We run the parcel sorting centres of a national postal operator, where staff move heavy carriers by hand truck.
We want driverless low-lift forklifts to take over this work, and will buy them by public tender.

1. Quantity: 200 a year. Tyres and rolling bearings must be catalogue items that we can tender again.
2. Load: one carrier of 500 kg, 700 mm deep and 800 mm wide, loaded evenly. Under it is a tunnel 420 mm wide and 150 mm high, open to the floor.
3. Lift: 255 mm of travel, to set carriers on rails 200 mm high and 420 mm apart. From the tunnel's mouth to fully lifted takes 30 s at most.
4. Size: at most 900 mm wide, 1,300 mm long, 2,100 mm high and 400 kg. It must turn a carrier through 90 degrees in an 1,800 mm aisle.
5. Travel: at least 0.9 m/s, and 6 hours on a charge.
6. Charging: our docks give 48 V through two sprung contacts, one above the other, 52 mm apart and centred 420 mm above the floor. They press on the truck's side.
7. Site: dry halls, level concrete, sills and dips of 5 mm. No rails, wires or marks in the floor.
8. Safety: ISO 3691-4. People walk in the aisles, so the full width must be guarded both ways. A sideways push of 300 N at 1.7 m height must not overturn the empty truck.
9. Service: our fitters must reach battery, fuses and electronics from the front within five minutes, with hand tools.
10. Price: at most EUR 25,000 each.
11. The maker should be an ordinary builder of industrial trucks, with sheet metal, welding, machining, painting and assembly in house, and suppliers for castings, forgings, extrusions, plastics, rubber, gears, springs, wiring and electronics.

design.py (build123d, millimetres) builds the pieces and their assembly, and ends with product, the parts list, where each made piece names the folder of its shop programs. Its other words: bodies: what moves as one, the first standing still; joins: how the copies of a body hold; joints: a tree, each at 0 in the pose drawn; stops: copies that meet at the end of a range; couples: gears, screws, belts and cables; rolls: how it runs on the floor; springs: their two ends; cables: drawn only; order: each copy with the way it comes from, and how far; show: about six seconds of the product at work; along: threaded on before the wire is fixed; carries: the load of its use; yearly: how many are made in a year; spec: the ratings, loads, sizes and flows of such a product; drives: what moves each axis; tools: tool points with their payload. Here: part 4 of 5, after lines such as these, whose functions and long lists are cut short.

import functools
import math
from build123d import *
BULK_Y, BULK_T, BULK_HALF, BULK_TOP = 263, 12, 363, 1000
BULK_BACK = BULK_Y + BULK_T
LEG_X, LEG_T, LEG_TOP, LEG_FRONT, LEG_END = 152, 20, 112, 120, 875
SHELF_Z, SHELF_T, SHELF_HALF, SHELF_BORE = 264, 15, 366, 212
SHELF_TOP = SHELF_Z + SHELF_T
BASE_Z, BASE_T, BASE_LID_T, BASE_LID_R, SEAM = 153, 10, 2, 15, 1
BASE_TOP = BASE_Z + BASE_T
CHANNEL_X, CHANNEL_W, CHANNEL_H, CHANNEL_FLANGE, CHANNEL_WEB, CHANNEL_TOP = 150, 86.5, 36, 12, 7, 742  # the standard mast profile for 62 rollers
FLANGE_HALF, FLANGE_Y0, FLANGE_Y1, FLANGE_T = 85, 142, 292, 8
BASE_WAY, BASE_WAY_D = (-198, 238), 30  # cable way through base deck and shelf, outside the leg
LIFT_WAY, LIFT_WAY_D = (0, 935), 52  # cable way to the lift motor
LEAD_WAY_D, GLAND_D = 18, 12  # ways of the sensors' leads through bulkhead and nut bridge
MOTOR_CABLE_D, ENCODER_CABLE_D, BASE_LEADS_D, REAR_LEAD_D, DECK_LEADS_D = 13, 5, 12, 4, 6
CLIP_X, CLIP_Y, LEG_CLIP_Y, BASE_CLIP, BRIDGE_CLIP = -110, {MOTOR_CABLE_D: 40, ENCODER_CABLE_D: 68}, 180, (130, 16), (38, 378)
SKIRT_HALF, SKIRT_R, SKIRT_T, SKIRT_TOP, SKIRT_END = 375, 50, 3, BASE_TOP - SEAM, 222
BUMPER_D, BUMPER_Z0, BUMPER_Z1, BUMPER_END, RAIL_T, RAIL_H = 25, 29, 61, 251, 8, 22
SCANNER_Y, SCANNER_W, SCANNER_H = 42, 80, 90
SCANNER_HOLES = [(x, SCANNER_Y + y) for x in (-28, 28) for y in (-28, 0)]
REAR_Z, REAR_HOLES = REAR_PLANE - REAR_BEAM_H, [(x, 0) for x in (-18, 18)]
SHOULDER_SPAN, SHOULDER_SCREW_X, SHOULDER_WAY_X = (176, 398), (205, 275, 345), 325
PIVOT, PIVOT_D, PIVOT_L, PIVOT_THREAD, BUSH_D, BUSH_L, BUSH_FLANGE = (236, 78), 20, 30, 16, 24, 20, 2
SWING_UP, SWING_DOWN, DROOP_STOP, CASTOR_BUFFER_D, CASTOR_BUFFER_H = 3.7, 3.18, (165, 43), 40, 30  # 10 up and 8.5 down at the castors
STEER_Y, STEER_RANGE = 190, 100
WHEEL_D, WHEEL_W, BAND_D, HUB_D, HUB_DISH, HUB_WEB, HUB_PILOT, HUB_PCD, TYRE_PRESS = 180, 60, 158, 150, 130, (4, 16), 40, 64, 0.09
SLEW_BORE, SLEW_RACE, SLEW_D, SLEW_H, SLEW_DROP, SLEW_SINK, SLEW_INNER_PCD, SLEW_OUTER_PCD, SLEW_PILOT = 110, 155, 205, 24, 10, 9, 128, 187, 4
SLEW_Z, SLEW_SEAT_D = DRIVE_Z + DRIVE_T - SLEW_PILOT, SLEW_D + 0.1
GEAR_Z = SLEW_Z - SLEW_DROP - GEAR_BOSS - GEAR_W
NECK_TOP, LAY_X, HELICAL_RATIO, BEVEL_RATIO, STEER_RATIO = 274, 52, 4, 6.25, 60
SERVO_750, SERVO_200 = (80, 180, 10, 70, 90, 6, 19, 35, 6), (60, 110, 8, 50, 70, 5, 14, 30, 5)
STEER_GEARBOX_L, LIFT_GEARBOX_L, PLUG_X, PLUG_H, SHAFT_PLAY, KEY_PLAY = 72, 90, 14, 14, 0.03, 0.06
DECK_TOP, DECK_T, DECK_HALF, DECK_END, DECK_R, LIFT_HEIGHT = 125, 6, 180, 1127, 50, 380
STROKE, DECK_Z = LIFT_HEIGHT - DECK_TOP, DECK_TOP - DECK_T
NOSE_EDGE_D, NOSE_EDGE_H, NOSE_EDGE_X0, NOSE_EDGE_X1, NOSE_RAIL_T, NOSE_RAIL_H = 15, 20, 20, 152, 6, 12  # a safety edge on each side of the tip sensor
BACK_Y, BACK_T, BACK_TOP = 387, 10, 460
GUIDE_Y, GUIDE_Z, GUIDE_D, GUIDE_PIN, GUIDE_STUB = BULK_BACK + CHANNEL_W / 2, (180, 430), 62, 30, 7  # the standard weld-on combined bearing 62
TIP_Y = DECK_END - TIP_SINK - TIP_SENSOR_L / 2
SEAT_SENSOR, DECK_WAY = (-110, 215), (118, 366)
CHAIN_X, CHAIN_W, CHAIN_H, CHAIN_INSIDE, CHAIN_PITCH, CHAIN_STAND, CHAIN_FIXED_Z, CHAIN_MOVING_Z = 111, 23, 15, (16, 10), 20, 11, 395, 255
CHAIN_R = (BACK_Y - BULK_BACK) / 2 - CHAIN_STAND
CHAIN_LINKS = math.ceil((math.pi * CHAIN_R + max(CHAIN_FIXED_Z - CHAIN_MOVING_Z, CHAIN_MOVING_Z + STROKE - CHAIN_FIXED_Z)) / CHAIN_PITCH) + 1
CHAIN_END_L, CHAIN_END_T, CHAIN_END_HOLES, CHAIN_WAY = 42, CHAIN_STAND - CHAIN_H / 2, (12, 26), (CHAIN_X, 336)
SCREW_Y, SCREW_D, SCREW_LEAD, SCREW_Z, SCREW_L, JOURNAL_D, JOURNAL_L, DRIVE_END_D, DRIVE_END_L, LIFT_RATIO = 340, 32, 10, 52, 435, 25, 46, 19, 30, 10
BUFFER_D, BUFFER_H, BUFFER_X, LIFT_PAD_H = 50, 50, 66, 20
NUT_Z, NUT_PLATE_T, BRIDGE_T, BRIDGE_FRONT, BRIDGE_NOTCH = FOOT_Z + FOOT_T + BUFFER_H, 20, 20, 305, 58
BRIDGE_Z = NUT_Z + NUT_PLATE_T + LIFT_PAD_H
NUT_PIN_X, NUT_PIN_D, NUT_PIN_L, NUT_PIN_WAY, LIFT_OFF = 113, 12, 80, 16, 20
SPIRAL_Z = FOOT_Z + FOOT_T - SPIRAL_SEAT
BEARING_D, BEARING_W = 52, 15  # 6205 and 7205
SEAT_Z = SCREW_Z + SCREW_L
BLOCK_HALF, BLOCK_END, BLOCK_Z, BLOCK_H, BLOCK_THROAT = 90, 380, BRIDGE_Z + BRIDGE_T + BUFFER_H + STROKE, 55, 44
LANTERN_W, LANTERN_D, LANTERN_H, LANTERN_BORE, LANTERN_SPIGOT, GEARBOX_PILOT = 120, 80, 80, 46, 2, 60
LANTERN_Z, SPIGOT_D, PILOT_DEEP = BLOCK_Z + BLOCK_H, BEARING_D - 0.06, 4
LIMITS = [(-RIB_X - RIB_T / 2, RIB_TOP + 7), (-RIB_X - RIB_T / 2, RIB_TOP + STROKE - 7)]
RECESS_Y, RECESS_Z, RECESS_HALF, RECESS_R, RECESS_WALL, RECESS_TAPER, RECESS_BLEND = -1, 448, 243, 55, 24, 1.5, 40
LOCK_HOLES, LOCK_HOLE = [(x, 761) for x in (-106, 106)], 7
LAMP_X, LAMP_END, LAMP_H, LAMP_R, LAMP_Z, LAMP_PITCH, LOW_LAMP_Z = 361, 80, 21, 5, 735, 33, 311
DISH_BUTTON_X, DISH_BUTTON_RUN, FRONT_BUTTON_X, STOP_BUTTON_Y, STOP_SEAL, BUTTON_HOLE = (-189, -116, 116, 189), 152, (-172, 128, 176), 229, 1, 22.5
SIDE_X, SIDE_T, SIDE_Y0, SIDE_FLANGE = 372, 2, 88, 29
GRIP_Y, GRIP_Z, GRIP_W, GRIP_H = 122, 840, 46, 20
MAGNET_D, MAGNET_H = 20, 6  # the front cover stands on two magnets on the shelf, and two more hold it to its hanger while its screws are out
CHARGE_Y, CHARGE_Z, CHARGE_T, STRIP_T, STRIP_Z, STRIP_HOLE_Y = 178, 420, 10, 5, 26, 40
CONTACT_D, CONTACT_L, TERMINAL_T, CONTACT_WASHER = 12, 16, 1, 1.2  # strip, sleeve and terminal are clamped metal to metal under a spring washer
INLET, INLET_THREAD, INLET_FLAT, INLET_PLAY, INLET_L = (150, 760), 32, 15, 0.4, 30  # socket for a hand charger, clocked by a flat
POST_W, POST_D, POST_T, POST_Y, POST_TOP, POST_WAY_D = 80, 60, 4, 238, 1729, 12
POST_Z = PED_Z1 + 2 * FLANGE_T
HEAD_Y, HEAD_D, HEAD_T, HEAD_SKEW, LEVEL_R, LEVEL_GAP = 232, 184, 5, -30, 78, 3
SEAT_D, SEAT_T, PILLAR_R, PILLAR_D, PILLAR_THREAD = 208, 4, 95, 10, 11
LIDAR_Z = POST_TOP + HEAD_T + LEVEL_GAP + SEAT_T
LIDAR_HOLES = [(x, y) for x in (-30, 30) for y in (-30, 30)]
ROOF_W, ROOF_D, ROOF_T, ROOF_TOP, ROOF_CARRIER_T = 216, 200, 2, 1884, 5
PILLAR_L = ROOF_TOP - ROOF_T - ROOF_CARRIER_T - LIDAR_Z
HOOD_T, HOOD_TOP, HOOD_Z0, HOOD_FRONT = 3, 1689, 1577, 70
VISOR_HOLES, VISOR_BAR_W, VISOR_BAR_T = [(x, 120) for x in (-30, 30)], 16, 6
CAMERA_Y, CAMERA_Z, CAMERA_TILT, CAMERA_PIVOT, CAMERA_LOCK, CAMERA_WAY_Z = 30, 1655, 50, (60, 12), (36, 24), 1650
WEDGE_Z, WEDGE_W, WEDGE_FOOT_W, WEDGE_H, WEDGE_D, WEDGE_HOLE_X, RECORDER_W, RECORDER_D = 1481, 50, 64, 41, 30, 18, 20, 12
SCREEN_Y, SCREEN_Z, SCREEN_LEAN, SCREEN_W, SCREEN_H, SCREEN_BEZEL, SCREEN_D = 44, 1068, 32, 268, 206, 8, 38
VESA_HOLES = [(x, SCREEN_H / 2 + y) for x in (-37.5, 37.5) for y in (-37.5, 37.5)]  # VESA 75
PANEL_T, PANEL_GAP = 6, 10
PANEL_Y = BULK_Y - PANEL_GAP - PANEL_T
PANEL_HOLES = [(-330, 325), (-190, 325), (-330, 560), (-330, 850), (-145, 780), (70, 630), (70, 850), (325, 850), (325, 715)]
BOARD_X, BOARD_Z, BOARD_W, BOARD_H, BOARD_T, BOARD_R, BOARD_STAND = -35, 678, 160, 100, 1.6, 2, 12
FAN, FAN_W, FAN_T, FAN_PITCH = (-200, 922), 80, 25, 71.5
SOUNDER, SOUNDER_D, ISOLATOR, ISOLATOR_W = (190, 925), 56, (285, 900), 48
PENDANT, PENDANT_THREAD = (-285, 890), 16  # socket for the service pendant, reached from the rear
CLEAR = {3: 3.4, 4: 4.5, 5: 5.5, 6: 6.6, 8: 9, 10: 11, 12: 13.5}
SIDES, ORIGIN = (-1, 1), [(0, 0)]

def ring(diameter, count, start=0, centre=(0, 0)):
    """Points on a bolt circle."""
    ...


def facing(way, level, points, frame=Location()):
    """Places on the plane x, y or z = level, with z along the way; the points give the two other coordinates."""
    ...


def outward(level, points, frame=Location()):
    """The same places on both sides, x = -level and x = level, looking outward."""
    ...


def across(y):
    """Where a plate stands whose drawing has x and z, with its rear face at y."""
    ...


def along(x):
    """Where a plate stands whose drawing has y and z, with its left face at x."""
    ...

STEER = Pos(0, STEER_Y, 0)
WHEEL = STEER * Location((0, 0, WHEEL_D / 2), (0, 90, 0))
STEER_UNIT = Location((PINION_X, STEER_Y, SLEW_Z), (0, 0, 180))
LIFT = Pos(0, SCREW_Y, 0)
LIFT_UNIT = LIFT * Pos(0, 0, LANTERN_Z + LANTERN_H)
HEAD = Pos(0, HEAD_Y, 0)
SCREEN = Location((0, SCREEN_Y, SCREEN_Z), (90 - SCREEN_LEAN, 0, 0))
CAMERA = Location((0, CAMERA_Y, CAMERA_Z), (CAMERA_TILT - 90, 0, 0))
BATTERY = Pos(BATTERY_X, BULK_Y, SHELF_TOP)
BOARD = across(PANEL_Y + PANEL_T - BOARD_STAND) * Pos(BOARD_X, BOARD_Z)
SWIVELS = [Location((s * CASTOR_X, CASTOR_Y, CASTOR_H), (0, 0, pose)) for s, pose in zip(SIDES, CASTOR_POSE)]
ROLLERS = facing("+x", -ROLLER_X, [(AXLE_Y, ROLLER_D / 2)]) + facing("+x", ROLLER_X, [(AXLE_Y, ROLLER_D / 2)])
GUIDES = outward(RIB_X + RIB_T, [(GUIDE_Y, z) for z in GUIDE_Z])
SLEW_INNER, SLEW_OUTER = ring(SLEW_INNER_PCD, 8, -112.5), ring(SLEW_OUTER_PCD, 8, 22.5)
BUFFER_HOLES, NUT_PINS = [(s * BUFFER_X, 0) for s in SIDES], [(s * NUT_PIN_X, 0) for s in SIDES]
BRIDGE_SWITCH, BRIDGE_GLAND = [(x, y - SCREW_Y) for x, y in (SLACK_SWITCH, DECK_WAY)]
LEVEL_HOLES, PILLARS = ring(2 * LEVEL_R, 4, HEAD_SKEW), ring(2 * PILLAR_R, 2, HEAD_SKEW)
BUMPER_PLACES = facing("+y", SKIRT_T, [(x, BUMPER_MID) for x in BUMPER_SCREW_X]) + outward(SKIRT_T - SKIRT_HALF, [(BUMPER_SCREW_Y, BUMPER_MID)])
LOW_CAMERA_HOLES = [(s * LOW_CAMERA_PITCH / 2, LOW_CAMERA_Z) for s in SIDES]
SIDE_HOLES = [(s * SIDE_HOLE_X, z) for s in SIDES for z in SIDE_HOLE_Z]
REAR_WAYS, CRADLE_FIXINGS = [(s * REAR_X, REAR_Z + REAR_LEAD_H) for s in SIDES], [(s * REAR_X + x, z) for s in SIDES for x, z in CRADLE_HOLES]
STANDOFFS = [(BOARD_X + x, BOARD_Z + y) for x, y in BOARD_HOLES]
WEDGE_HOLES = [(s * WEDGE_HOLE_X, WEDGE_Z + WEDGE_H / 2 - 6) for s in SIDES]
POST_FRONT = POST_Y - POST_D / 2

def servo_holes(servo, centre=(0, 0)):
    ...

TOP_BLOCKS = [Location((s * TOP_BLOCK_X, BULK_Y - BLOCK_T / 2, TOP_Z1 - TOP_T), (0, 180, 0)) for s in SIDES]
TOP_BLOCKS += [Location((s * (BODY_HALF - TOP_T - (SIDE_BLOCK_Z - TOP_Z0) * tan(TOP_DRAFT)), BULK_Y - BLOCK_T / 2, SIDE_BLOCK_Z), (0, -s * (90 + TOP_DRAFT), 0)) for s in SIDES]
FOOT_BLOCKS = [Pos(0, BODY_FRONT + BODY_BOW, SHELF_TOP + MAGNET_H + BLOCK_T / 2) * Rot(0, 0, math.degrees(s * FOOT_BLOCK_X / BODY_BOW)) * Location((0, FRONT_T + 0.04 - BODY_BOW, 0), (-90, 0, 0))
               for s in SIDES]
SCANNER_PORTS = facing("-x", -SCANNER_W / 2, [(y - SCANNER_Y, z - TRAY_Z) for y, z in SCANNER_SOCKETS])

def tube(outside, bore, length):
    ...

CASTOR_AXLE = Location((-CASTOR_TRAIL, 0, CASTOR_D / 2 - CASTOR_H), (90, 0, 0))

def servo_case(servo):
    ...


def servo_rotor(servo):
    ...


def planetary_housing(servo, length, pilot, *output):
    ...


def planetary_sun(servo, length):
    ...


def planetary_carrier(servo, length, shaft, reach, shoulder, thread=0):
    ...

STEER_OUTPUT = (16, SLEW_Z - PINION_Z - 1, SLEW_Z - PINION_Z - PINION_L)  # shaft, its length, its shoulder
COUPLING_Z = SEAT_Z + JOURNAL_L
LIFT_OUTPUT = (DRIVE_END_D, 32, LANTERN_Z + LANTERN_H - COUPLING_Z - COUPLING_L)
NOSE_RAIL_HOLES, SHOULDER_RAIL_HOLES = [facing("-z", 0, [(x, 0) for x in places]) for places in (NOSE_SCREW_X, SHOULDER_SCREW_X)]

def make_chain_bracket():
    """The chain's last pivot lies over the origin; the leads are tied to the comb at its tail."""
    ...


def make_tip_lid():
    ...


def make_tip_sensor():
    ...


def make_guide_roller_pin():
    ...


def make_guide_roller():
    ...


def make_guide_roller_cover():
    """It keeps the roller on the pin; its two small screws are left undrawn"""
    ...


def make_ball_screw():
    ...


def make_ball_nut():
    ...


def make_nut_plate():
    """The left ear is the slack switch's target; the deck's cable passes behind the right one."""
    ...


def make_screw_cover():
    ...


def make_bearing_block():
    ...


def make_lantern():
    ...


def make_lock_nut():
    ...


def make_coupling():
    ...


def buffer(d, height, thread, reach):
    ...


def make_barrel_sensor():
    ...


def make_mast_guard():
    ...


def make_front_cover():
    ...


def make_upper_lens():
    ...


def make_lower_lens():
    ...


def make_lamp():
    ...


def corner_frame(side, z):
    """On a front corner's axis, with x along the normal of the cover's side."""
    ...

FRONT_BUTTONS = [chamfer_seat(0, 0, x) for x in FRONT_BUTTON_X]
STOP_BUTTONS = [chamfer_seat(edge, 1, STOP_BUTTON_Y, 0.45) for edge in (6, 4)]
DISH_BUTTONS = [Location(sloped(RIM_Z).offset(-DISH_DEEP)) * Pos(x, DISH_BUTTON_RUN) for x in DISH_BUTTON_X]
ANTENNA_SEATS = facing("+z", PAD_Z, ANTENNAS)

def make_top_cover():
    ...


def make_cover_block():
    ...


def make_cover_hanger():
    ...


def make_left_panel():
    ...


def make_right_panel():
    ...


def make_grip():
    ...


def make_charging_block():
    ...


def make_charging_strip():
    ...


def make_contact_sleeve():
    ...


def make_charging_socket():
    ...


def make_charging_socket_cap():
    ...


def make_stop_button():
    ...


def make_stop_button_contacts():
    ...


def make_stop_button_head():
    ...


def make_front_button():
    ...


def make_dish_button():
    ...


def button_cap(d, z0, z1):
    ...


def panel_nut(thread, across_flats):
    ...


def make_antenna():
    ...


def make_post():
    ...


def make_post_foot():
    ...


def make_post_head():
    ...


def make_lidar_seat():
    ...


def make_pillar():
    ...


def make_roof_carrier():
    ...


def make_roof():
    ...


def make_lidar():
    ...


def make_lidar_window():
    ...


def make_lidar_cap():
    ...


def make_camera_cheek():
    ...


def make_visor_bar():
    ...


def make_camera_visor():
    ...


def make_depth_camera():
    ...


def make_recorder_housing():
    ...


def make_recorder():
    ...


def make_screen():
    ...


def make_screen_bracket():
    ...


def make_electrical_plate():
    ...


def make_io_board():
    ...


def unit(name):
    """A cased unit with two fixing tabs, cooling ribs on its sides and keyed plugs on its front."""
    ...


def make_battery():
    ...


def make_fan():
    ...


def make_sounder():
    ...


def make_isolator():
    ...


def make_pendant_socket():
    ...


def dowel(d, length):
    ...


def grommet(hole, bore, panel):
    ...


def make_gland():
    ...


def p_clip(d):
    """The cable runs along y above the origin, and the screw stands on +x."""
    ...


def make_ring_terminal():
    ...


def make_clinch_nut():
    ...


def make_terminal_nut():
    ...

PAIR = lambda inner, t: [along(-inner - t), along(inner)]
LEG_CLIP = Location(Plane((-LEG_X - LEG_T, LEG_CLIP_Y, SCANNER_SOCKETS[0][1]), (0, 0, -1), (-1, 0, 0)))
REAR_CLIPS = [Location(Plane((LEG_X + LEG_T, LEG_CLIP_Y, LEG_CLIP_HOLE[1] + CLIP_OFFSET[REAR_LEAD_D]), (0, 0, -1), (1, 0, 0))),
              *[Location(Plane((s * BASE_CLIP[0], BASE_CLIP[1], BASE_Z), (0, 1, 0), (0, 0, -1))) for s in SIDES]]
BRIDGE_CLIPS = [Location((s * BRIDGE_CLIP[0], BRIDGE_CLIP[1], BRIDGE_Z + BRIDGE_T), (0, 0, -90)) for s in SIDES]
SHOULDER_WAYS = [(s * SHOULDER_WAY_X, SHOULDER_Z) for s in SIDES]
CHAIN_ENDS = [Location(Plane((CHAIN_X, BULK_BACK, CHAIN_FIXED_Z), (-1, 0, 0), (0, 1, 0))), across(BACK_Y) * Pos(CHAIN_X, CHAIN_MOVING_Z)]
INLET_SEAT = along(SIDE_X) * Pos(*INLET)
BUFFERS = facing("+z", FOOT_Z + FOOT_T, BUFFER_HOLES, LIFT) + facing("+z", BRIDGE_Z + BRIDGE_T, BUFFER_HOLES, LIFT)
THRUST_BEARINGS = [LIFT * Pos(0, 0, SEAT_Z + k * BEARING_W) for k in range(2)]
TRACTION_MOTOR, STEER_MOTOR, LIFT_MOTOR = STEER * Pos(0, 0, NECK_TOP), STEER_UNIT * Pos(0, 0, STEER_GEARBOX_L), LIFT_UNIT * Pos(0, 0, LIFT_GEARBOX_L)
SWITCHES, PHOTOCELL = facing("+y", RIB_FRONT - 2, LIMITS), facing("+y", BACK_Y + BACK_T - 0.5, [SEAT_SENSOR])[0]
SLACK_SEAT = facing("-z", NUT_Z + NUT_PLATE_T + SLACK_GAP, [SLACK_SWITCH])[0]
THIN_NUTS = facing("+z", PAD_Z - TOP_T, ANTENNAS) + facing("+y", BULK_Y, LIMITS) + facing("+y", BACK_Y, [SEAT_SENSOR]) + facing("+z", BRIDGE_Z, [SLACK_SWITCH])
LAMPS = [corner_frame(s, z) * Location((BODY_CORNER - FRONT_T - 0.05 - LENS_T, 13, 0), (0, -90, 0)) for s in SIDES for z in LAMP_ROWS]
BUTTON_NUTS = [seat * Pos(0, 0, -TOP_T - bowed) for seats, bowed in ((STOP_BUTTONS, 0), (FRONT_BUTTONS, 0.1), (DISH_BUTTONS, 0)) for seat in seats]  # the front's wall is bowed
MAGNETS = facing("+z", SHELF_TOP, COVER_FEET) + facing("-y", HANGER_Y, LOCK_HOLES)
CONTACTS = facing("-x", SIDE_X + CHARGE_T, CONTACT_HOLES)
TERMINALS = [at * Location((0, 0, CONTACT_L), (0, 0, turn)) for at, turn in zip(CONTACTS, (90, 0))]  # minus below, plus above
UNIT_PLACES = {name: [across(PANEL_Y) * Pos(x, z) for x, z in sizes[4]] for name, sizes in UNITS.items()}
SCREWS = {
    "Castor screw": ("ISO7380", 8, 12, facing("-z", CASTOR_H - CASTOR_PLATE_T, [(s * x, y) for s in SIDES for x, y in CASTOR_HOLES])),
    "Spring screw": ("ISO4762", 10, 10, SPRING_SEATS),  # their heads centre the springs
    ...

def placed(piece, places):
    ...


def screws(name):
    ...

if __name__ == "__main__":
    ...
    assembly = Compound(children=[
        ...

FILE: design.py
        Pos(0, 0, DECK_Z) * make_tip_lid(),  # Tip lid-1
        Pos(0, TIP_Y, DECK_Z - DECK_T) * make_tip_sensor(),  # Tip sensor-1
        *placed(make_guide_roller_pin(), GUIDES),  # Guide roller pin
        *placed(make_guide_roller(), GUIDES),  # Guide roller
        *placed(make_guide_roller_cover(), GUIDES),  # Guide roller cover
        *placed(make_chain_bracket(), CHAIN_ENDS),  # Chain bracket
        LIFT * Pos(0, 0, SCREW_Z) * make_ball_screw(),  # Ball screw-1
        LIFT * Pos(0, 0, NUT_Z) * make_ball_nut(),  # Ball nut-1
        LIFT * Pos(0, 0, NUT_Z) * make_nut_plate(),  # Nut plate-1
        *placed(dowel(NUT_PIN_D, NUT_PIN_L), facing("+z", NUT_Z + 1, NUT_PINS, LIFT)),  # Nut pin
        *placed(buffer(BUFFER_D, LIFT_PAD_H, 10, 16), facing("+z", NUT_Z + NUT_PLATE_T, BUFFER_HOLES, LIFT)),  # Lift pad
        LIFT * Pos(0, 0, SPIRAL_Z) * make_screw_cover(),  # Screw cover-1
        LIFT * Pos(0, 0, BLOCK_Z) * make_bearing_block(),  # Bearing block-1
        *placed(tube(36, JOURNAL_D, BEARING_W), THRUST_BEARINGS),  # Thrust bearing inner ring
        *placed(tube(BEARING_D, 36.2, BEARING_W), THRUST_BEARINGS),  # Thrust bearing outer ring
        LIFT * Pos(0, 0, SEAT_Z + 2 * BEARING_W) * make_lock_nut(),  # Lock nut-1
        LIFT * Pos(0, 0, COUPLING_Z) * make_coupling(),  # Coupling-1
        LIFT * Pos(0, 0, LANTERN_Z) * make_lantern(),  # Lantern-1
        LIFT_UNIT * planetary_housing(SERVO_750, LIFT_GEARBOX_L, GEARBOX_PILOT, *LIFT_OUTPUT),  # Lift gearbox-1
        LIFT_UNIT * planetary_sun(SERVO_750, LIFT_GEARBOX_L),  # Lift gearbox sun-1
        LIFT_UNIT * planetary_carrier(SERVO_750, LIFT_GEARBOX_L, *LIFT_OUTPUT),  # Lift gearbox carrier-1
        LIFT_MOTOR * servo_case(SERVO_750),  # Lift motor-1
        LIFT_MOTOR * servo_rotor(SERVO_750),  # Lift rotor-1
        *placed(buffer(BUFFER_D, BUFFER_H, 10, 20), BUFFERS),  # Buffer
        *placed(make_barrel_sensor(), SWITCHES),  # Proximity switch
        SLACK_SEAT * make_barrel_sensor(),  # Slack switch-1
        PHOTOCELL * make_barrel_sensor(),  # Seat sensor-1
        Location() * make_mast_guard(),  # Mast guard-1
        Location() * make_front_cover(),  # Front cover-1
        *placed(make_upper_lens(), [corner_frame(s, LAMP_Z) for s in SIDES]),  # Upper lens
        *placed(make_lower_lens(), [corner_frame(s, LOW_LAMP_Z) for s in SIDES]),  # Lower lens
        *placed(make_lamp(), LAMPS),  # Lamp
        Location() * make_top_cover(),  # Top cover-1
        *placed(make_cover_block(), TOP_BLOCKS + FOOT_BLOCKS),  # Cover block
        *placed(tube(MAGNET_D, CLEAR[5], MAGNET_H), MAGNETS),  # Cover magnet
        Location() * make_cover_hanger(),  # Cover hanger-1
        *placed(tube(15, 5.3, 1), facing("-y", RECESS_Y, LOCK_HOLES)),  # Cover washer
        Location() * make_left_panel(),  # Left panel-1
        along(-SIDE_X) * Location((GRIP_Y, GRIP_Z, 0), (180, 0, 0)) * make_grip(),  # Grip-1
        Location() * make_right_panel(),  # Right panel-1
        *placed(make_clinch_nut(), facing("-y", BULK_Y - SIDE_T, SIDE_HOLES)),  # Clinch nut
        along(SIDE_X) * make_charging_block(),  # Charging block-1
        *placed(make_charging_strip(), [along(SIDE_X + CHARGE_T) * Pos(CHARGE_Y, CHARGE_Z + s * STRIP_Z) for s in SIDES]),  # Charging strip
        *placed(make_contact_sleeve(), CONTACTS),  # Contact sleeve
        *placed(make_ring_terminal(), TERMINALS),  # Ring terminal
        *placed(tube(11, 5.3, CONTACT_WASHER), [at * Pos(0, 0, TERMINAL_T) for at in TERMINALS]),  # Contact washer
        *placed(make_terminal_nut(), [at * Pos(0, 0, TERMINAL_T + CONTACT_WASHER) for at in TERMINALS]),  # Terminal nut
        INLET_SEAT * make_charging_socket(),  # Charging socket-1
        INLET_SEAT * make_charging_socket_cap(),  # Charging socket cap-1
        INLET_SEAT * Pos(0, 0, -SIDE_T) * panel_nut(INLET_THREAD, 38),  # Socket nut-1
        *placed(make_stop_button(), STOP_BUTTONS),  # Stop button
        *placed(make_stop_button_head(), STOP_BUTTONS),  # Stop button head
        *placed(make_stop_button_contacts(), STOP_BUTTONS),  # Stop button contacts
        *placed(tube(46, 22, STOP_SEAL), STOP_BUTTONS),  # Stop button seal
        *placed(make_front_button(), FRONT_BUTTONS),  # Front button
        *placed(button_cap(16, -4, 3.5), FRONT_BUTTONS),  # Front button cap
        *placed(make_dish_button(), DISH_BUTTONS[:1] + DISH_BUTTONS[2:]),  # White button
        *placed(button_cap(24, 4, 19), DISH_BUTTONS[:1] + DISH_BUTTONS[2:]),  # White button cap
        DISH_BUTTONS[1] * make_dish_button(),  # Reset button-1
        DISH_BUTTONS[1] * button_cap(24, 4, 21),  # Reset button cap-1
        *placed(panel_nut(22, 26), BUTTON_NUTS),  # Button nut
        *placed(make_antenna(), ANTENNA_SEATS),  # Antenna
        *placed(panel_nut(12, 17), THIN_NUTS),  # Thin nut
        Pos(0, POST_Y, POST_Z) * make_post(),  # Post-1
        Pos(0, 0, POST_Z - FLANGE_T) * make_post_foot(),  # Post foot-1
        HEAD * Pos(0, 0, POST_TOP) * make_post_head(),  # Post head-1
        *placed(tube(10, 5.3, LEVEL_GAP), facing("+z", POST_TOP + HEAD_T, LEVEL_HOLES, HEAD)),  # Levelling spacer
        HEAD * Pos(0, 0, LIDAR_Z - SEAT_T) * make_lidar_seat(),  # Lidar seat-1
        HEAD * Pos(0, 0, LIDAR_Z) * make_lidar(),  # Lidar-1
        HEAD * Pos(0, 0, LIDAR_Z) * make_lidar_window(),  # Lidar window-1
        HEAD * Pos(0, 0, LIDAR_Z) * make_lidar_cap(),  # Lidar cap-1
        *placed(make_pillar(), facing("+z", LIDAR_Z, PILLARS, HEAD)),  # Pillar
        HEAD * Pos(0, 0, LIDAR_Z + PILLAR_L) * make_roof_carrier(),  # Roof carrier-1
        HEAD * Pos(0, 0, ROOF_TOP - ROOF_T) * make_roof(),  # Roof-1
        across(POST_FRONT) * Pos(0, CAMERA_WAY_Z) * grommet(POST_WAY_D, 8, POST_T),  # Post grommet-1
        across(BULK_Y) * Pos(*LIFT_WAY) * grommet(LIFT_WAY_D, LIFT_WAY_D - 6, BULK_T),  # Bulkhead grommet-1
        Pos(*BASE_WAY, SHELF_TOP) * grommet(BASE_WAY_D, BASE_WAY_D - 6, SHELF_T),  # Shelf grommet-1
        Pos(*BASE_WAY, BASE_TOP) * grommet(BASE_WAY_D, BASE_WAY_D - 6, BASE_T),  # Base grommet-1
        *placed(grommet(LEAD_WAY_D, LEAD_WAY_D - 4, BULK_T), facing("+y", BULK_BACK, [*REAR_WAYS, CHAIN_WAY, *SHOULDER_WAYS])),  # Lead grommet
        Pos(*DECK_WAY, BRIDGE_Z + BRIDGE_T) * make_gland(),  # Gland-1
        Location((CLIP_X, CLIP_Y[MOTOR_CABLE_D], SHELF_TOP), (0, 0, -90)) * p_clip(MOTOR_CABLE_D),  # Motor cable clip-1
        Location((CLIP_X, CLIP_Y[ENCODER_CABLE_D], SHELF_TOP), (0, 0, -90)) * p_clip(ENCODER_CABLE_D),  # Encoder cable clip-1
        LEG_CLIP * p_clip(BASE_LEADS_D),  # Base cable clip-1
        *placed(p_clip(REAR_LEAD_D), REAR_CLIPS),  # Scanner cable clip
        *placed(p_clip(DECK_LEADS_D), BRIDGE_CLIPS),  # Deck cable clip
        *placed(make_camera_cheek(), PAIR(POST_W / 2, HOOD_T)),  # Camera cheek
        Pos(0, 0, HOOD_TOP - HOOD_T - VISOR_BAR_T) * make_visor_bar(),  # Visor bar-1
        Pos(0, 0, HOOD_TOP - HOOD_T) * make_camera_visor(),  # Camera visor-1
        CAMERA * make_depth_camera(),  # Depth camera-1
        Pos(0, POST_FRONT, WEDGE_Z) * make_recorder_housing(),  # Recorder housing-1
        across(POST_FRONT) * Pos(0, WEDGE_HOLES[0][1]) * make_recorder(),  # Recorder-1
        SCREEN * make_screen(),  # Screen-1
        SCREEN * make_screen_bracket(),  # Screen bracket-1
        across(PANEL_Y + PANEL_T) * make_electrical_plate(),  # Electrical plate-1
        *placed(tube(12, 6.4, PANEL_GAP), facing("-y", BULK_Y, PANEL_HOLES)),  # Plate spacer
        *placed(tube(4.2, 3, BOARD_STAND), facing("-y", PANEL_Y + PANEL_T, STANDOFFS)),  # Standoff
        BOARD * make_io_board(),  # IO board-1
        *placed(unit("Servo drive"), UNIT_PLACES["Servo drive"]),  # Servo drive
        *placed(unit("Computer"), UNIT_PLACES["Computer"]),  # Computer
        *placed(unit("Radio router"), UNIT_PLACES["Radio router"]),  # Radio router
        *placed(unit("Safety controller"), UNIT_PLACES["Safety controller"]),  # Safety controller
        *placed(unit("Converter 24 V"), UNIT_PLACES["Converter 24 V"]),  # Converter 24 V
        *placed(unit("Converter 12 V"), UNIT_PLACES["Converter 12 V"]),  # Converter 12 V
        *placed(unit("Contactor"), UNIT_PLACES["Contactor"]),  # Contactor
        *placed(unit("Precharge relay"), UNIT_PLACES["Precharge relay"]),  # Precharge relay
        *placed(unit("Fuse box"), UNIT_PLACES["Fuse box"]),  # Fuse box
        BATTERY * make_battery(),  # Battery-1
        across(BULK_Y) * Pos(*FAN) * make_fan(),  # Fan-1
        across(BULK_Y) * Pos(*SOUNDER) * make_sounder(),  # Sounder-1
        across(BULK_Y) * Pos(*ISOLATOR) * make_isolator(),  # Isolator-1
        facing("+y", BULK_BACK, [PENDANT])[0] * make_pendant_socket(),  # Pendant socket-1
        *screws("Castor screw"),  # Castor screw
        *screws("Spring screw"),  # Spring screw
        *screws("Droop screw"),  # Droop screw
        *screws("Drive plate screw"),  # Drive plate screw
        *screws("Outer ring screw"),  # Outer ring screw
        *screws("Stop screw"),  # Stop screw
        *screws("Inner ring screw"),  # Inner ring screw
        *screws("Finger screw"),  # Finger screw
        *screws("Wheel screw"),  # Wheel screw
        *screws("Traction motor screw"),  # Traction motor screw
        *screws("Steering motor screw"),  # Steering motor screw
        *screws("Pinion screw"),  # Pinion screw
        *screws("Ball nut screw"),  # Ball nut screw
        *screws("Lid screw"),  # Lid screw
        *screws("Tip sensor screw"),  # Tip sensor screw
        *screws("Nose edge screw"),  # Nose edge screw
        *screws("Shoulder edge screw"),  # Shoulder edge screw
        *screws("Chain screw"),  # Chain screw
        *screws("Block screw"),  # Block screw
        *screws("Lantern screw"),  # Lantern screw
        *screws("Lift motor screw"),  # Lift motor screw
        *screws("Mast guard screw"),  # Mast guard screw
        *screws("Splash guard screw"),  # Splash guard screw
        *screws("Gear guard screw"),  # Gear guard screw
        *screws("Plate screw"),  # Plate screw
        *screws("Unit screw"),  # Unit screw
        *screws("Board screw"),  # Board screw
        *screws("Battery foot screw"),  # Battery foot screw
        *screws("Battery ear screw"),  # Battery ear screw
        *screws("Fan screw"),  # Fan screw
        *screws("Fitting screw"),  # Fitting screw
        *screws("Scanner screw"),  # Scanner screw
        *screws("Rear scanner screw"),  # Rear scanner screw
        *screws("Cradle screw"),  # Cradle screw
        *screws("Low camera screw"),  # Low camera screw
        *screws("Low bracket screw"),  # Low bracket screw
        *screws("Bumper screw"),  # Bumper screw
        *screws("Skirt screw"),  # Skirt screw
        *screws("Side panel screw"),  # Side panel screw
        *screws("Lug screw"),  # Lug screw
        *screws("Clip screw"),  # Clip screw
        *screws("Charging block screw"),  # Charging block screw
        *screws("Charging strip screw"),  # Charging strip screw
        *screws("Contact screw"),  # Contact screw
        *screws("Hanger screw"),  # Hanger screw
        *screws("Cover screw"),  # Cover screw
        *screws("Top cover screw"),  # Top cover screw
        *screws("Post screw"),  # Post screw
        *screws("Levelling screw"),  # Levelling screw
        *screws("Lidar screw"),  # Lidar screw
        *screws("Pillar foot screw"),  # Pillar foot screw
        *screws("Pillar top screw"),  # Pillar top screw
        *screws("Roof screw"),  # Roof screw
        *screws("Hood screw"),  # Hood screw
        *screws("Visor screw"),  # Visor screw
        *screws("Camera screw"),  # Camera screw
        *screws("Recorder screw"),  # Recorder screw
        *screws("Screen screw"),  # Screen screw
        *screws("Screen bracket screw"),  # Screen bracket screw
    ])


# ======== The product
DARK, GREY, SILVER, BLACK = "#323335 paint", "#7d7f82 paint", "#c4c6c8 paint", "black plastic"
S235, S355, DC01, C45, ALU = "mild steel S235", "structural steel S355", "steel DC01", "steel C45", "aluminium 6061-T6"
PITCH = {3: 0.5, 4: 0.7, 5: 0.8, 6: 1, 8: 1.25, 10: 1.5, 12: 1.75, 16: 2}


def made(material, finish, *names):
    return {name: {"folder": name.lower().replace(" ", "_"), "material": material, "finish": finish} for name in names}


def bought(name, material, finish, grams=None, threads=None):
    piece = {"bought": name, "material": material, "finish": finish, "grams": grams, "threads": threads}
    return {word: value for word, value in piece.items() if value}


def threads(places, d, length, male=False, pitch=None):
    return [{"male": male, "d": d, "pitch": pitch or PITCH[d], "from": list(at.position), "to": list((at * Pos(0, 0, -length)).position)} for at in places]


def stud(top, d, length, pitch=None):
    return threads([Pos(0, 0, top)], d, length, True, pitch)


def copies(name, last=None, first=1):
    return [f"{name}-{k}" for k in range(first, (last or len(SCREWS[name][3])) + 1)]


def one(*names):
    return [f"{name}-1" for name in names]


SAFETY_EDGE, CASTOR = "safety edge 32 x 25 on its rail, bent to shape, 8k2 contact", "swivel castor 75 x 30, plate 77 x 67, polyurethane on aluminium, 160 kg"
LOAD_ROLLER, GUIDE_ROLLER = "load roller 110 x 70, polyurethane, on two sealed 6205 bearings", "combined bearing 62 for lift masts, with a 30 mm weld-on stub and an adjustable side thrust roller"
SLEWING, THRUST = "slewing bearing 110 x 205 x 34, four-point contact, sealed", "angular contact ball bearing 7205 BE"
WHEEL_GEARBOX, STEER_GEARBOX, LIFT_GEARBOX = "helical-bevel wheel gearbox 25:1, 1000 kg", "planetary gearbox 60, 60:1, 44 N m, shaft 16, with taper roller output bearings", "planetary gearbox 80, 10:1"
BIG_SERVO, SMALL_SERVO = "servo motor 48 V 750 W with a 3.2 N m brake and multi-turn safety encoder", "servo motor 48 V 200 W with multi-turn safety encoder"
BALL_SCREW, LIDAR = "ball screw 32 x 10 with flanged nut and wipers, one end machined to order", "navigation lidar 12 V 10 W, 360 degrees"
STOP_BUTTON, RING_BUTTON = "emergency stop button 22 mm, two normally closed contacts", "push button 22 mm with a lit ring, 24 V"
TYRE = "press-on tyre 180 x 60 for a 150 hub, antistatic polyurethane on a steel band"
NOSE_EDGE = f"safety edge {NOSE_EDGE_H} x {NOSE_EDGE_D} on its rail, {NOSE_EDGE_X1 - NOSE_EDGE_X0} long, for an 8k2 loop"
SHOULDER_EDGE = f"safety edge {NOSE_EDGE_H} x {NOSE_EDGE_D} on its rail, {SHOULDER_SPAN[1] - SHOULDER_SPAN[0]} long, for an 8k2 loop"
CHARGING_SOCKET = "touch-proof charging socket 60 V 32 A, two poles and a pilot, with an M32 x 1.5 panel thread and a push-on cap"
CHAIN = f"energy chain {CHAIN_W} x {CHAIN_H}, {CHAIN_INSIDE[0]} x {CHAIN_INSIDE[1]} inside, R{CHAIN_R:g}, {CHAIN_LINKS} links of {CHAIN_PITCH}, with two end brackets and their tie combs"
WHITE_BUTTON, BLUE_BUTTON = "push button 22 mm, white, 24 V", "push button 22 mm, blue, 24 V"

PIECES = {
    **made(S355, DARK, "Bulkhead", "Leg", "Shelf", "Base deck", "Foot plate", "Leg tie", "Stop finger", "Drive plate", "Nut plate", "Swing arm", "Lifting eye", "Block ledge"),

    **made(S235, DARK, "Gear guard", "Panel lug", "Spring cup", "Swing tube", "Base lid", "Pedestal brow", "Visor bar"),
    **made(S235, DARK, "Sill", "Drive shield", "Skirt post", "Scanner tray", "Corner guard", "Pedestal side", "Pedestal front", "Pedestal back", "Pedestal flange", "Skirt", "Low bracket", "Castor carrier",
           "Cover hanger", "Post", "Post foot", "Post head", "Lidar seat", "Roof carrier", "Camera cheek", "Camera visor", "Screen bracket"),
    **made(S355, GREY, "Fork rib", "Deck", "Back plate", "Nut bridge"),
    **made(S235, GREY, "Deck edge", "Deck nose", "Conduit", "Tip shelf", "Tip lid"),
    **made(DC01, DARK, "Mast guard", "Splash guard", "Skirt strap", "Left panel", "Right panel", "Roof"),
    **made(C45, "blackened steel", "Load axle", "Wheel hub", "Steering gear", "Steering pinion", "Bearing block"),
    **made(S235, "zinc steel", "Outer spacer", "Middle spacer"),
    **made(ALU, "aluminium", "Lantern"),
    **made(ALU, DARK, "Pillar"),
    **made("aluminium 5052-H32", "aluminium", "Electrical plate"),
    **made("acetal (POM)", BLACK, "Charging block"),
    **made("spring steel", "blackened steel", "Castor spring"),
    **made("copper", "nickel", "Charging strip", "Contact sleeve"),
    **made("ABS", SILVER, "Front cover"),
    **made("ABS", "#1e1f21 paint", "Top cover"),
    **made("ABS", BLACK, "Cover block"),
    **made("acrylic", "#2a2a2c plastic", "Upper lens", "Lower lens"),
    **made("PA12", BLACK, "Recorder housing"),
    **made("FR4", "green plastic", "IO board"),
    **made(S235, DARK, "Scanner cradle", "Shoulder plate"),
    "Channel": bought(f"mast profile {CHANNEL_W} x {CHANNEL_H} for combined bearings {GUIDE_D}, S450, straightened, cut to {CHANNEL_TOP - LEG_TOP}", S355, DARK),  # painted with the frame, but for its tracks
    "Bumper rail": bought(SAFETY_EDGE, "aluminium", "aluminium", threads=threads([at * Pos(0, 0, -SKIRT_T) for at in BUMPER_PLACES], 5, RAIL_T)),
    "Bumper": bought(SAFETY_EDGE, "rubber", "black rubber"),
    "Scanner": bought("safety laser scanner 24 V 4 W, 275 degrees, switched field sets, Ethernet", "aluminium", BLACK, 650,
                      threads(facing("-z", 0, [(x, y - SCANNER_Y) for x, y in SCANNER_HOLES]), 5, 10) + threads(SCANNER_PORTS, 12, 9, pitch=1)),
    "Scanner plug": bought("moulded M12 cable plug, straight", "TPU", BLACK, 20, stud(0, 12, 8, 1)),
    "Low camera": bought("stereo depth camera, USB 5 V 3 W", "aluminium", BLACK, 75, threads(facing("-z", 0, [(x, 0) for x, _ in LOW_CAMERA_HOLES]), 3, 7)),
    "Rear scanner": bought("compact safety laser scanner 24 V 3 W, 270 degrees, 3 m, switched field sets, with a lead and M8 plug", "aluminium", BLACK, 150, threads(facing("-z", 0, REAR_HOLES), 4, 8)),
    "Pivot pin": bought("shoulder screw ISO 7379 20 x 30, M16", "steel", "blackened steel", threads=stud(0, PIVOT_THREAD, 22)),
    "Pivot bush": bought("flanged sintered bush 20 x 24 x 20, flange 28 x 2", "sintered bronze", "bronze", 21),
    "Castor buffer": bought("polyurethane buffer 40 x 30, 90 Shore A, with an M8 x 10 stud", "TPU", "black rubber", 70, stud(0, 8, 10)),
    "Castor plate": bought(CASTOR, "steel", "zinc steel"),
    "Castor fork": bought(CASTOR, "steel", "blackened steel"),
    "Castor wheel": bought(CASTOR, "aluminium", BLACK, 260),
    "Load roller": bought(LOAD_ROLLER, "steel", "steel"),
    "Load roller tyre": bought(LOAD_ROLLER, "TPU", "black rubber"),
    "Load roller bearings": bought(LOAD_ROLLER, "steel", "steel"),
    "Axle pin": bought("spring pin ISO 8752 8 x 50", "spring steel", "blackened steel"),
    "Slewing outer ring": bought(SLEWING, "steel", "steel"),
    "Slewing inner ring": bought(SLEWING, "steel", "steel"),
    "Wheel gearbox": bought(WHEEL_GEARBOX, "cast iron", DARK, 8500, threads(facing("+z", NECK_TOP, servo_holes(SERVO_750)), 6, 14) + threads(facing("+z", GEAR_Z, SLEW_INNER), 8, 16)),
    "Wheel gearbox input": bought(WHEEL_GEARBOX, "steel", "steel"),
    "Wheel gearbox layshaft": bought(WHEEL_GEARBOX, "steel", "steel"),
    "Wheel gearbox output": bought(WHEEL_GEARBOX, "steel", "steel", threads=threads(facing("-z", HUB_WEB[1], ring(HUB_PCD, 6)), 8, 16)),
    "Drive tyre": bought(TYRE, "TPU", "black rubber"),
    "Tyre band": bought(TYRE, "steel", "steel"),
    "Traction motor": bought(BIG_SERVO, "aluminium", "black paint", 2700),
    "Traction rotor": bought(BIG_SERVO, "steel", "steel", 1100),
    "Drive shim": bought("shim ring DIN 988 10 x 16 x 1", "steel", "steel"),
    "Finger sleeve": bought("spacer sleeve 13.5 x 8.4 x 12", "steel", "zinc steel"),
    "Stop sleeve": bought("spacer sleeve 13.5 x 8.4 x 24", "steel", "zinc steel"),
    "Pinion washer": bought("shaft end washer 22 x 5.3 x 4", "steel", "zinc steel"),
    "Steering gearbox": bought(STEER_GEARBOX, "steel", "steel", 750),
    "Steering gearbox sun": bought(STEER_GEARBOX, "steel", "steel"),
    "Steering gearbox carrier": bought(STEER_GEARBOX, "steel", "steel", threads=threads(facing("-z", -STEER_OUTPUT[1], ORIGIN), 5, 14)),
    "Steering motor": bought(SMALL_SERVO, "aluminium", "black paint", 750),
    "Steering rotor": bought(SMALL_SERVO, "steel", "steel", 350),
    "Tip sensor": bought("photoelectric sensor 24 V, diffuse, 300 mm, with a test input", "PBT", BLACK, 20),
    "Nose edge rail": bought(NOSE_EDGE, "aluminium", "aluminium", threads=threads(NOSE_RAIL_HOLES, 4, NOSE_RAIL_T)),
    "Nose edge": bought(NOSE_EDGE, "rubber", "black rubber"),
    "Shoulder edge rail": bought(SHOULDER_EDGE, "aluminium", "aluminium", threads=threads(SHOULDER_RAIL_HOLES, 4, NOSE_RAIL_T)),
    "Shoulder edge": bought(SHOULDER_EDGE, "rubber", "black rubber"),
    "Guide roller pin": bought(GUIDE_ROLLER, S355, "steel"),
    "Guide roller": bought(GUIDE_ROLLER, "steel", "steel"),
    "Guide roller cover": bought(GUIDE_ROLLER, "steel", "steel"),
    "Chain bracket": bought(CHAIN, "PA6-GF30", BLACK),
    "Ball screw": bought(BALL_SCREW, "steel", "steel", threads=stud(SCREW_L + JOURNAL_L, JOURNAL_D, JOURNAL_L - 2 * BEARING_W + 1, 1.5)),
    "Ball nut": bought(BALL_SCREW, "steel", "steel"),
    "Nut pin": {"bought": f"ISO2338 {NUT_PIN_D}x{NUT_PIN_L}"},
    "Lift pad": bought("polyurethane buffer 50 x 20, 80 Shore A, with an M10 x 16 stud", "TPU", "black rubber", 90, stud(0, 10, 16)),
    "Screw cover": bought("telescopic spiral spring cover 40 x 300 x 30 for a ball screw, upright", "spring steel", "blackened steel", 220),
    "Thrust bearing inner ring": bought(THRUST, "steel", "steel"),
    "Thrust bearing outer ring": bought(THRUST, "steel", "steel"),
    "Lock nut": bought("self-locking shaft nut M25 x 1.5", "steel", "steel", threads=threads([Pos(0, 0, 8)], JOURNAL_D, 8, pitch=1.5)),
    "Coupling": bought("jaw coupling 40, 17 N m, bores 19 with keyways and set screws", "aluminium", "aluminium"),
    "Lift gearbox": bought(LIFT_GEARBOX, "steel", "steel", 1600),
    "Lift gearbox sun": bought(LIFT_GEARBOX, "steel", "steel"),
    "Lift gearbox carrier": bought(LIFT_GEARBOX, "steel", "steel"),
    "Lift motor": bought(BIG_SERVO, "aluminium", "black paint", 2700),
    "Lift rotor": bought(BIG_SERVO, "steel", "steel", 1100),
    "Buffer": bought("rubber buffer 50 x 50 with an M10 x 20 stud", "rubber", "black rubber", 160, stud(0, 10, 20)),
    "Proximity switch": bought("inductive proximity switch M12, 4 mm, 24 V", "brass", "nickel", 25, stud(0, 12, 32, 1)),
    "Slack switch": bought("safety inductive switch M12, 8 mm, 24 V, two outputs", "brass", "nickel", 25, stud(0, 12, 32, 1)),
    "Seat sensor": bought("photoelectric sensor M12, 24 V, background suppression at 30 mm", "brass", "nickel", 25, stud(0, 12, 32, 1)),
    "Lamp": bought("LED signal module 24 V 0.5 W, amber", "PC", "#d89a20 plastic", 6),
    "Cover magnet": bought("ferrite pot magnet 20 x 6 with a 5.5 hole, 25 N", "steel", "zinc steel", 9),
    "Cover washer": bought("large washer ISO 7093 M5", "steel", "blackened steel"),
    "Clinch nut": {"bought": "CLINCH M5"},
    "Terminal nut": {"bought": "ISO4032 M5"},
    "Ring terminal": bought("insulated ring terminal 6 mm2, M5", "copper", "tin"),
    "Contact washer": bought("conical spring washer DIN 6796 M5", "stainless steel", "stainless steel"),  # drawn as pressed flat
    "Charging socket": bought(CHARGING_SOCKET, "PA6", BLACK, 60, stud(0, INLET_THREAD, 14, 1.5)),
    "Charging socket cap": bought(CHARGING_SOCKET, "rubber", "black rubber"),
    "Socket nut": bought("panel nut M32 x 1.5", "brass", "nickel", threads=threads([Location()], INLET_THREAD, 4, pitch=1.5)),
    "Grip": bought("recessed grip for a 46 x 20 slot, 2 mm panel", "rubber", "black rubber"),
    "Stop button": bought(STOP_BUTTON, "PA6", "#e8b414 plastic", 18, stud(0, 22, 13, 1)),
    "Stop button head": bought(STOP_BUTTON, "PA6", "#d01c20 plastic", 15),
    "Stop button contacts": bought(STOP_BUTTON, "PA6", "#8a8c90 plastic", 28),
    "Stop button seal": bought("panel gasket 46 x 22 x 1.25", "rubber", "black rubber"),  # squeezed by a fifth
    "Front button": bought(RING_BUTTON, "PC", "#3f8fd8 plastic", 25, stud(0, 22, 18, 1)),
    "Front button cap": bought(RING_BUTTON, "stainless steel", "stainless steel"),
    "White button": bought(WHITE_BUTTON, "zinc", "chrome", 45, stud(0, 22, 14, 1)),
    "White button cap": bought(WHITE_BUTTON, "PC", "#e4e4e4 plastic"),
    "Reset button": bought(BLUE_BUTTON, "zinc", "chrome", 45, stud(0, 22, 14, 1)),
    "Reset button cap": bought(BLUE_BUTTON, "PC", "#1428b4 plastic"),
    "Button nut": bought("panel nut M22 x 1", "brass", "nickel", threads=threads([Location()], 22, 4, pitch=1)),
    "Antenna": bought("puck antenna for Wi-Fi, M12 stud", "ASA", "#e4e4e4 plastic", 60, stud(0, 12, 14, 1)),
    "Thin nut": bought("panel nut M12 x 1", "brass", "nickel", threads=threads([Location()], 12, 4, pitch=1)),
    **{f"{name} grommet": bought(f"rubber grommet for a {hole} mm hole, {panel} mm panel", "rubber", "black rubber")
       for name, hole, panel in (("Post", POST_WAY_D, POST_T), ("Bulkhead", LIFT_WAY_D, BULK_T), ("Shelf", BASE_WAY_D, SHELF_T), ("Base", BASE_WAY_D, BASE_T), ("Lead", LEAD_WAY_D, BULK_T))},
    "Conduit bush": bought("ribbed cable bush for 15 x 15 x 1.5 tube, 8 mm hole", "HDPE", BLACK),
    "Gland": {"bought": "GLAND M12"},
    **{f"{name} cable clip": bought(f"rubber-lined clamp DIN 3016, {d} x 12, for M5", "steel", "zinc steel", 6)
       for name, d in (("Motor", MOTOR_CABLE_D), ("Encoder", ENCODER_CABLE_D), ("Base", BASE_LEADS_D), ("Scanner", REAR_LEAD_D), ("Deck", DECK_LEADS_D))},
    "Levelling spacer": bought("spacer sleeve 10 x 5.3 x 3", "steel", "blackened steel"),  # the lidar is levelled by shim rings under these, left undrawn
    "Lidar": bought(LIDAR, "aluminium", DARK, 600, threads(facing("-z", 0, LIDAR_HOLES), 5, 10)),
    "Lidar window": bought(LIDAR, "PC", "#d8202a plastic", 120),
    "Lidar cap": bought(LIDAR, "PC", BLACK, 30),
    "Depth camera": bought("time-of-flight depth camera 12 V 8 W", "aluminium", "#1e1f21 paint", 480, threads(outward(POST_W / 2, [CAMERA_PIVOT, CAMERA_LOCK]), 5, 10)),
    "Recorder": bought("board camera, USB 5 V 1 W", "PC", BLACK, 10),
    "Screen": bought("touch screen 10.1 inch, 12 V 10 W, VESA 75", "aluminium", "#2c2d2f paint", 1400, threads(facing("-z", -SCREEN_D, VESA_HOLES), 4, 8)),
    "Plate spacer": bought("spacer sleeve 12 x 6.4 x 10", "aluminium", "aluminium"),
    "Standoff": {"bought": f"STANDOFF M3x{BOARD_STAND}"},
    "Servo drive": bought("servo drive 48 V, 25 A, 70 A peak, with brake output, safe stop 1, safe torque off, switched torque limits, and outputs for encoder and current", "aluminium", "black anodised aluminium", 750),
    "Computer": bought("fanless vehicle computer 12 V 40 W", "aluminium", "aluminium", 1200),
    "Radio router": bought("Wi-Fi client and Ethernet switch 12 V 6 W", "aluminium", "#46586c paint", 320),
    "Safety controller": bought("safety controller 24 V 10 W with speed and position monitoring of three axes, Ethernet", "PC", BLACK, 750),
    "Converter 24 V": bought("DC-DC converter 48 V to 24 V, 240 W", "aluminium", "aluminium", 480),
    "Converter 12 V": bought("DC-DC converter 48 V to 12 V, 100 W", "aluminium", "aluminium", 320),
    "Contactor": bought("sealed DC contactor 100 A with a mirror contact, coil 24 V", "PA6", BLACK, 350),
    "Precharge relay": bought("precharge relay with a 47 ohm 25 W resistor, coil 24 V", "PA6", BLACK, 90),
    "Fuse box": bought("covered fuse box 80 V with five fuses: 50 A, two of 32 A, 10 A and 2 A", "PA6", "#b02820 plastic", 300),
    "Battery": bought("LiFePO4 battery 48 V 44 Ah with protection board, thermistors, an 80 A fuse, switch-off at 10% and a wake input", "steel", "#28406a paint", 25000),
    "Fan": bought("fan 80 x 25 with closed corners, 24 V 2 W, 64 m3/h", "PBT", BLACK, 85),
    "Sounder": bought("sounder 24 V 3 W", "ABS", BLACK, 60),
    "Isolator": bought("battery isolator switch 48 V 100 A", "PA6", "#b02820 plastic", 220),
    "Pendant socket": bought("sealed service socket, 8 pins, 24 V 2 A, with an M16 x 1.5 panel thread", "brass", "nickel", 22, stud(0, PENDANT_THREAD, 15, 1.5)),
    **{name: {"bought": f"{norm} {'' if norm == 'TAPPING' else 'M'}{d}x{length}", "finish": "blackened steel"} for name, (norm, d, length, _) in SCREWS.items()},
}
PIECES["Contact screw"]["finish"] = PIECES["Charging strip screw"]["finish"] = "stainless steel"
PIECES["Bulkhead"]["threads"] = threads(facing("+z", BULK_T, LIMITS), 12, BULK_T, pitch=1) + threads(facing("+z", BULK_T, [PENDANT]), PENDANT_THREAD, BULK_T, pitch=1.5)
PIECES["Back plate"]["threads"] = threads(facing("+z", BACK_T, [SEAT_SENSOR]), 12, BACK_T, pitch=1)
PIECES["Nut bridge"]["threads"] = threads(facing("+z", BRIDGE_T, [BRIDGE_SWITCH]), 12, BRIDGE_T, pitch=1) + threads(facing("+z", BRIDGE_T, [BRIDGE_GLAND]), GLAND_D, BRIDGE_T, pitch=1.5)

CASTORS = {"left": 1, "right": 2}
BODIES = {
    "frame": one("Bulkhead"),
    "steering": one("Slewing inner ring", "Steering gear", "Wheel gearbox", "Traction motor", "Stop finger") + copies("Finger sleeve", 2) + copies("Inner ring screw") + copies("Finger screw")
    + copies("Traction motor screw"),
    "wheel": one("Wheel gearbox output", "Wheel hub", "Drive tyre", "Tyre band") + copies("Wheel screw"),
    "layshaft": one("Wheel gearbox layshaft"),
    "traction rotor": one("Traction rotor", "Wheel gearbox input"),
    "pinion": one("Steering pinion", "Pinion washer", "Pinion screw", "Steering gearbox carrier"),
    "steering rotor": one("Steering rotor", "Steering gearbox sun"),
    "nut": one("Ball nut", "Nut plate") + copies("Ball nut screw") + copies("Nut pin", 2) + copies("Lift pad", 2),
    "carriage": one("Deck", "Deck nose", "Back plate", "Nut bridge", "Conduit", "Tip shelf", "Tip lid", "Tip sensor", "Slack switch", "Seat sensor", "Gland") + copies("Fork rib", 2) + copies("Deck edge", 2)
    + copies("Guide roller pin", 4) + copies("Guide roller cover", 4) + copies("Nose edge rail", 2) + copies("Nose edge", 2) + copies("Nose edge screw") + copies("Lid screw") + copies("Tip sensor screw")
    + copies("Buffer", 4, 3) + copies("Conduit bush", 2) + copies("Thin nut", 6, 5) + copies("Deck cable clip", 2) + copies("Clip screw", first=7) + ["Chain bracket-2"] + copies("Chain screw", first=3),
    "screw": one("Ball screw", "Lock nut", "Coupling", "Lift gearbox carrier") + copies("Thrust bearing inner ring", 2),
    "lift rotor": one("Lift rotor", "Lift gearbox sun"),
    **{f"guide roller {k}": [f"Guide roller-{k}"] for k in range(1, 5)},
    **{f"{side} load roller": [f"Load roller-{k}", f"Load roller tyre-{k}"] for side, k in CASTORS.items()},
    "swing frame": one("Swing tube") + [copy for name in ("Swing arm", "Castor carrier", "Pivot bush", "Castor buffer", "Castor plate") for copy in copies(name, 2)]
    + copies("Castor screw") + copies("Spring screw"),
    **{f"{side} fork": [f"Castor fork-{k}"] for side, k in CASTORS.items()},
    **{f"{side} castor wheel": [f"Castor wheel-{k}"] for side, k in CASTORS.items()},
}


def joined(how, piece, *others):
    return [[other, piece, how] for other in others]


# The welds are made in jigs before anything is coated or fitted; the frame's jig holds the channels' tracks to 0.3, which the side thrust rollers take up.
# They are MAG fillets, whose beads are left undrawn
JOINS = [
    *joined("weld", "Bulkhead-1", "Shelf-1", "Block ledge-1", *copies("Pedestal side", 2), *copies("Leg", 2), *copies("Base deck", 2), *copies("Corner guard", 2), *copies("Channel", 2)),
    *joined("weld", "Shelf-1", *copies("Leg", 2), *copies("Sill", 2), *copies("Panel lug", 2)),
    *[join for k in (1, 2) for join in joined("weld", f"Shoulder plate-{k}", f"Leg-{k}", f"Corner guard-{k}")],
    *[join for k in (1, 2) for join in joined("weld", f"Leg-{k}", f"Base deck-{k}", f"Channel-{k}", "Foot plate-1", "Leg tie-1") + joined("weld", f"Channel-{k}", f"Lifting eye-{k}")],
    *[join for k in (1, 2) for join in joined("weld", f"Base deck-{k}", f"Skirt post-{k}", f"Skirt post-{k + 2}", f"Drive shield-{k}", f"Base lid-{k}", "Scanner tray-1",
                                              *copies("Spring cup", 2 * k, 2 * k - 1))],
    *[join for k in (1, 2) for join in joined("weld", f"Pedestal side-{k}", "Pedestal front-1", "Pedestal brow-1", "Pedestal back-1", "Pedestal flange-1")],
    *[join for k in (1, 2) for join in joined("weld", f"Swing arm-{k}", "Swing tube-1", f"Castor carrier-{k}")],
    *joined("weld", "Deck-1", "Back plate-1", "Deck nose-1", "Conduit-1", "Tip shelf-1", *copies("Fork rib", 2), *copies("Deck edge", 2)),
    *joined("weld", "Back plate-1", "Nut bridge-1", *copies("Fork rib", 2)),
    *joined("weld", "Nut bridge-1", *copies("Fork rib", 2)),
    *joined("weld", "Deck nose-1", "Tip shelf-1", *copies("Deck edge", 2)),
    # Each combined bearing's stub is welded into its seat from the rib's inner side, while a jig holds its thrust roller square to the lift. As its maker asks, the bearing is taken apart for that, and put together after coating.
    *[join for k in (1, 2) for join in joined("weld", f"Fork rib-{k}", *copies("Guide roller pin", 2 * k, 2 * k - 1))],
    *joined("weld", "Visor bar-1", *copies("Camera cheek", 2)),
    *joined("weld", "Post-1", "Post foot-1", "Post head-1"),
    *[[f"Pivot bush-{k}", f"Swing arm-{k}", "press"] for k in (1, 2)],
    ["Axle pin-1", "Leg-2", "press"],
    *[[f"Cover magnet-{k}", f"Cover block-{k + 4}", "glue"] for k in (1, 2)],
    *joined("magnet", "Shelf-1", *copies("Cover magnet", 2)),
    *joined("magnet", "Cover hanger-1", *copies("Cover magnet", 4, 3)),
    ["Tyre band-1", "Wheel hub-1", "press"],
    ["Charging socket cap-1", "Charging socket-1", "press"],
    *joined("press", "Conduit-1", *copies("Conduit bush", 2)),
    *joined("press", "Nut plate-1", *copies("Nut pin", 2)),
    *joined("press", "Left panel-1", *copies("Clinch nut", 3)),
    *joined("press", "Right panel-1", *copies("Clinch nut", 6, 4)),
    *joined("press", "Electrical plate-1", *copies("Standoff", 6)),
    *joined("glue", "Top cover-1", *copies("Cover block", 4)),
    *joined("glue", "Front cover-1", *copies("Cover block", 6, 5), *copies("Cover magnet", 4, 3), *copies("Upper lens", 2), *copies("Lower lens", 2)),
    *[join for k in (1, 2) for join in joined("glue", f"Upper lens-{k}", *copies("Lamp", 4 * k - 1, 4 * k - 3)) + joined("glue", f"Lower lens-{k}", f"Lamp-{4 * k}")],
]


def joint(name, on, moves, at, kind="hinge", **more):
    """A joint along the z axis of a place."""
    return {"name": name, "type": kind, "on": on, "moves": moves, "at": list(at.position), "axis": [round(v, 6) for v in Plane(at).z_dir], **more}


JOINTS = [
    joint("steer", "frame", "steering", STEER * Pos(0, 0, SLEW_Z + SLEW_H / 2), range=[-STEER_RANGE, STEER_RANGE]),
    joint("traction", "steering", "wheel", WHEEL),
    joint("lift", "frame", "nut", LIFT * Pos(0, 0, DECK_Z), "slide", range=[0, STROKE]),
    joint("lift-off", "nut", "carriage", LIFT * Pos(0, 0, BRIDGE_Z), "slide", range=[0, LIFT_OFF], lifts_off=True),
    joint("layshaft", "steering", "layshaft", STEER * Pos(LAY_X, 0, WHEEL_D)),
    joint("traction rotor", "steering", "traction rotor", TRACTION_MOTOR),
    joint("pinion", "frame", "pinion", STEER_UNIT),
    joint("steering rotor", "frame", "steering rotor", STEER_MOTOR),
    joint("screw", "frame", "screw", THRUST_BEARINGS[1]),
    joint("lift rotor", "frame", "lift rotor", LIFT_MOTOR),
    *[joint(f"guide roller {k}", "carriage", f"guide roller {k}", at * Pos(0, 0, 18)) for k, at in enumerate(GUIDES, 1)],
    *[joint(f"{side} load roller", "frame", f"{side} load roller", ROLLERS[k - 1]) for side, k in CASTORS.items()],
    joint("suspension", "frame", "swing frame", facing("-x", 0, [PIVOT])[0], range=[-SWING_DOWN, SWING_UP]),  # 0 on a level floor; it droops into a dip
    *[joint(f"{side} swivel", "swing frame", f"{side} fork", SWIVELS[k - 1] * Pos(0, 0, -10), holds_by="load") for side, k in CASTORS.items()],
    *[joint(f"{side} castor wheel", f"{side} fork", f"{side} castor wheel", SWIVELS[k - 1] * CASTOR_AXLE) for side, k in CASTORS.items()],
]
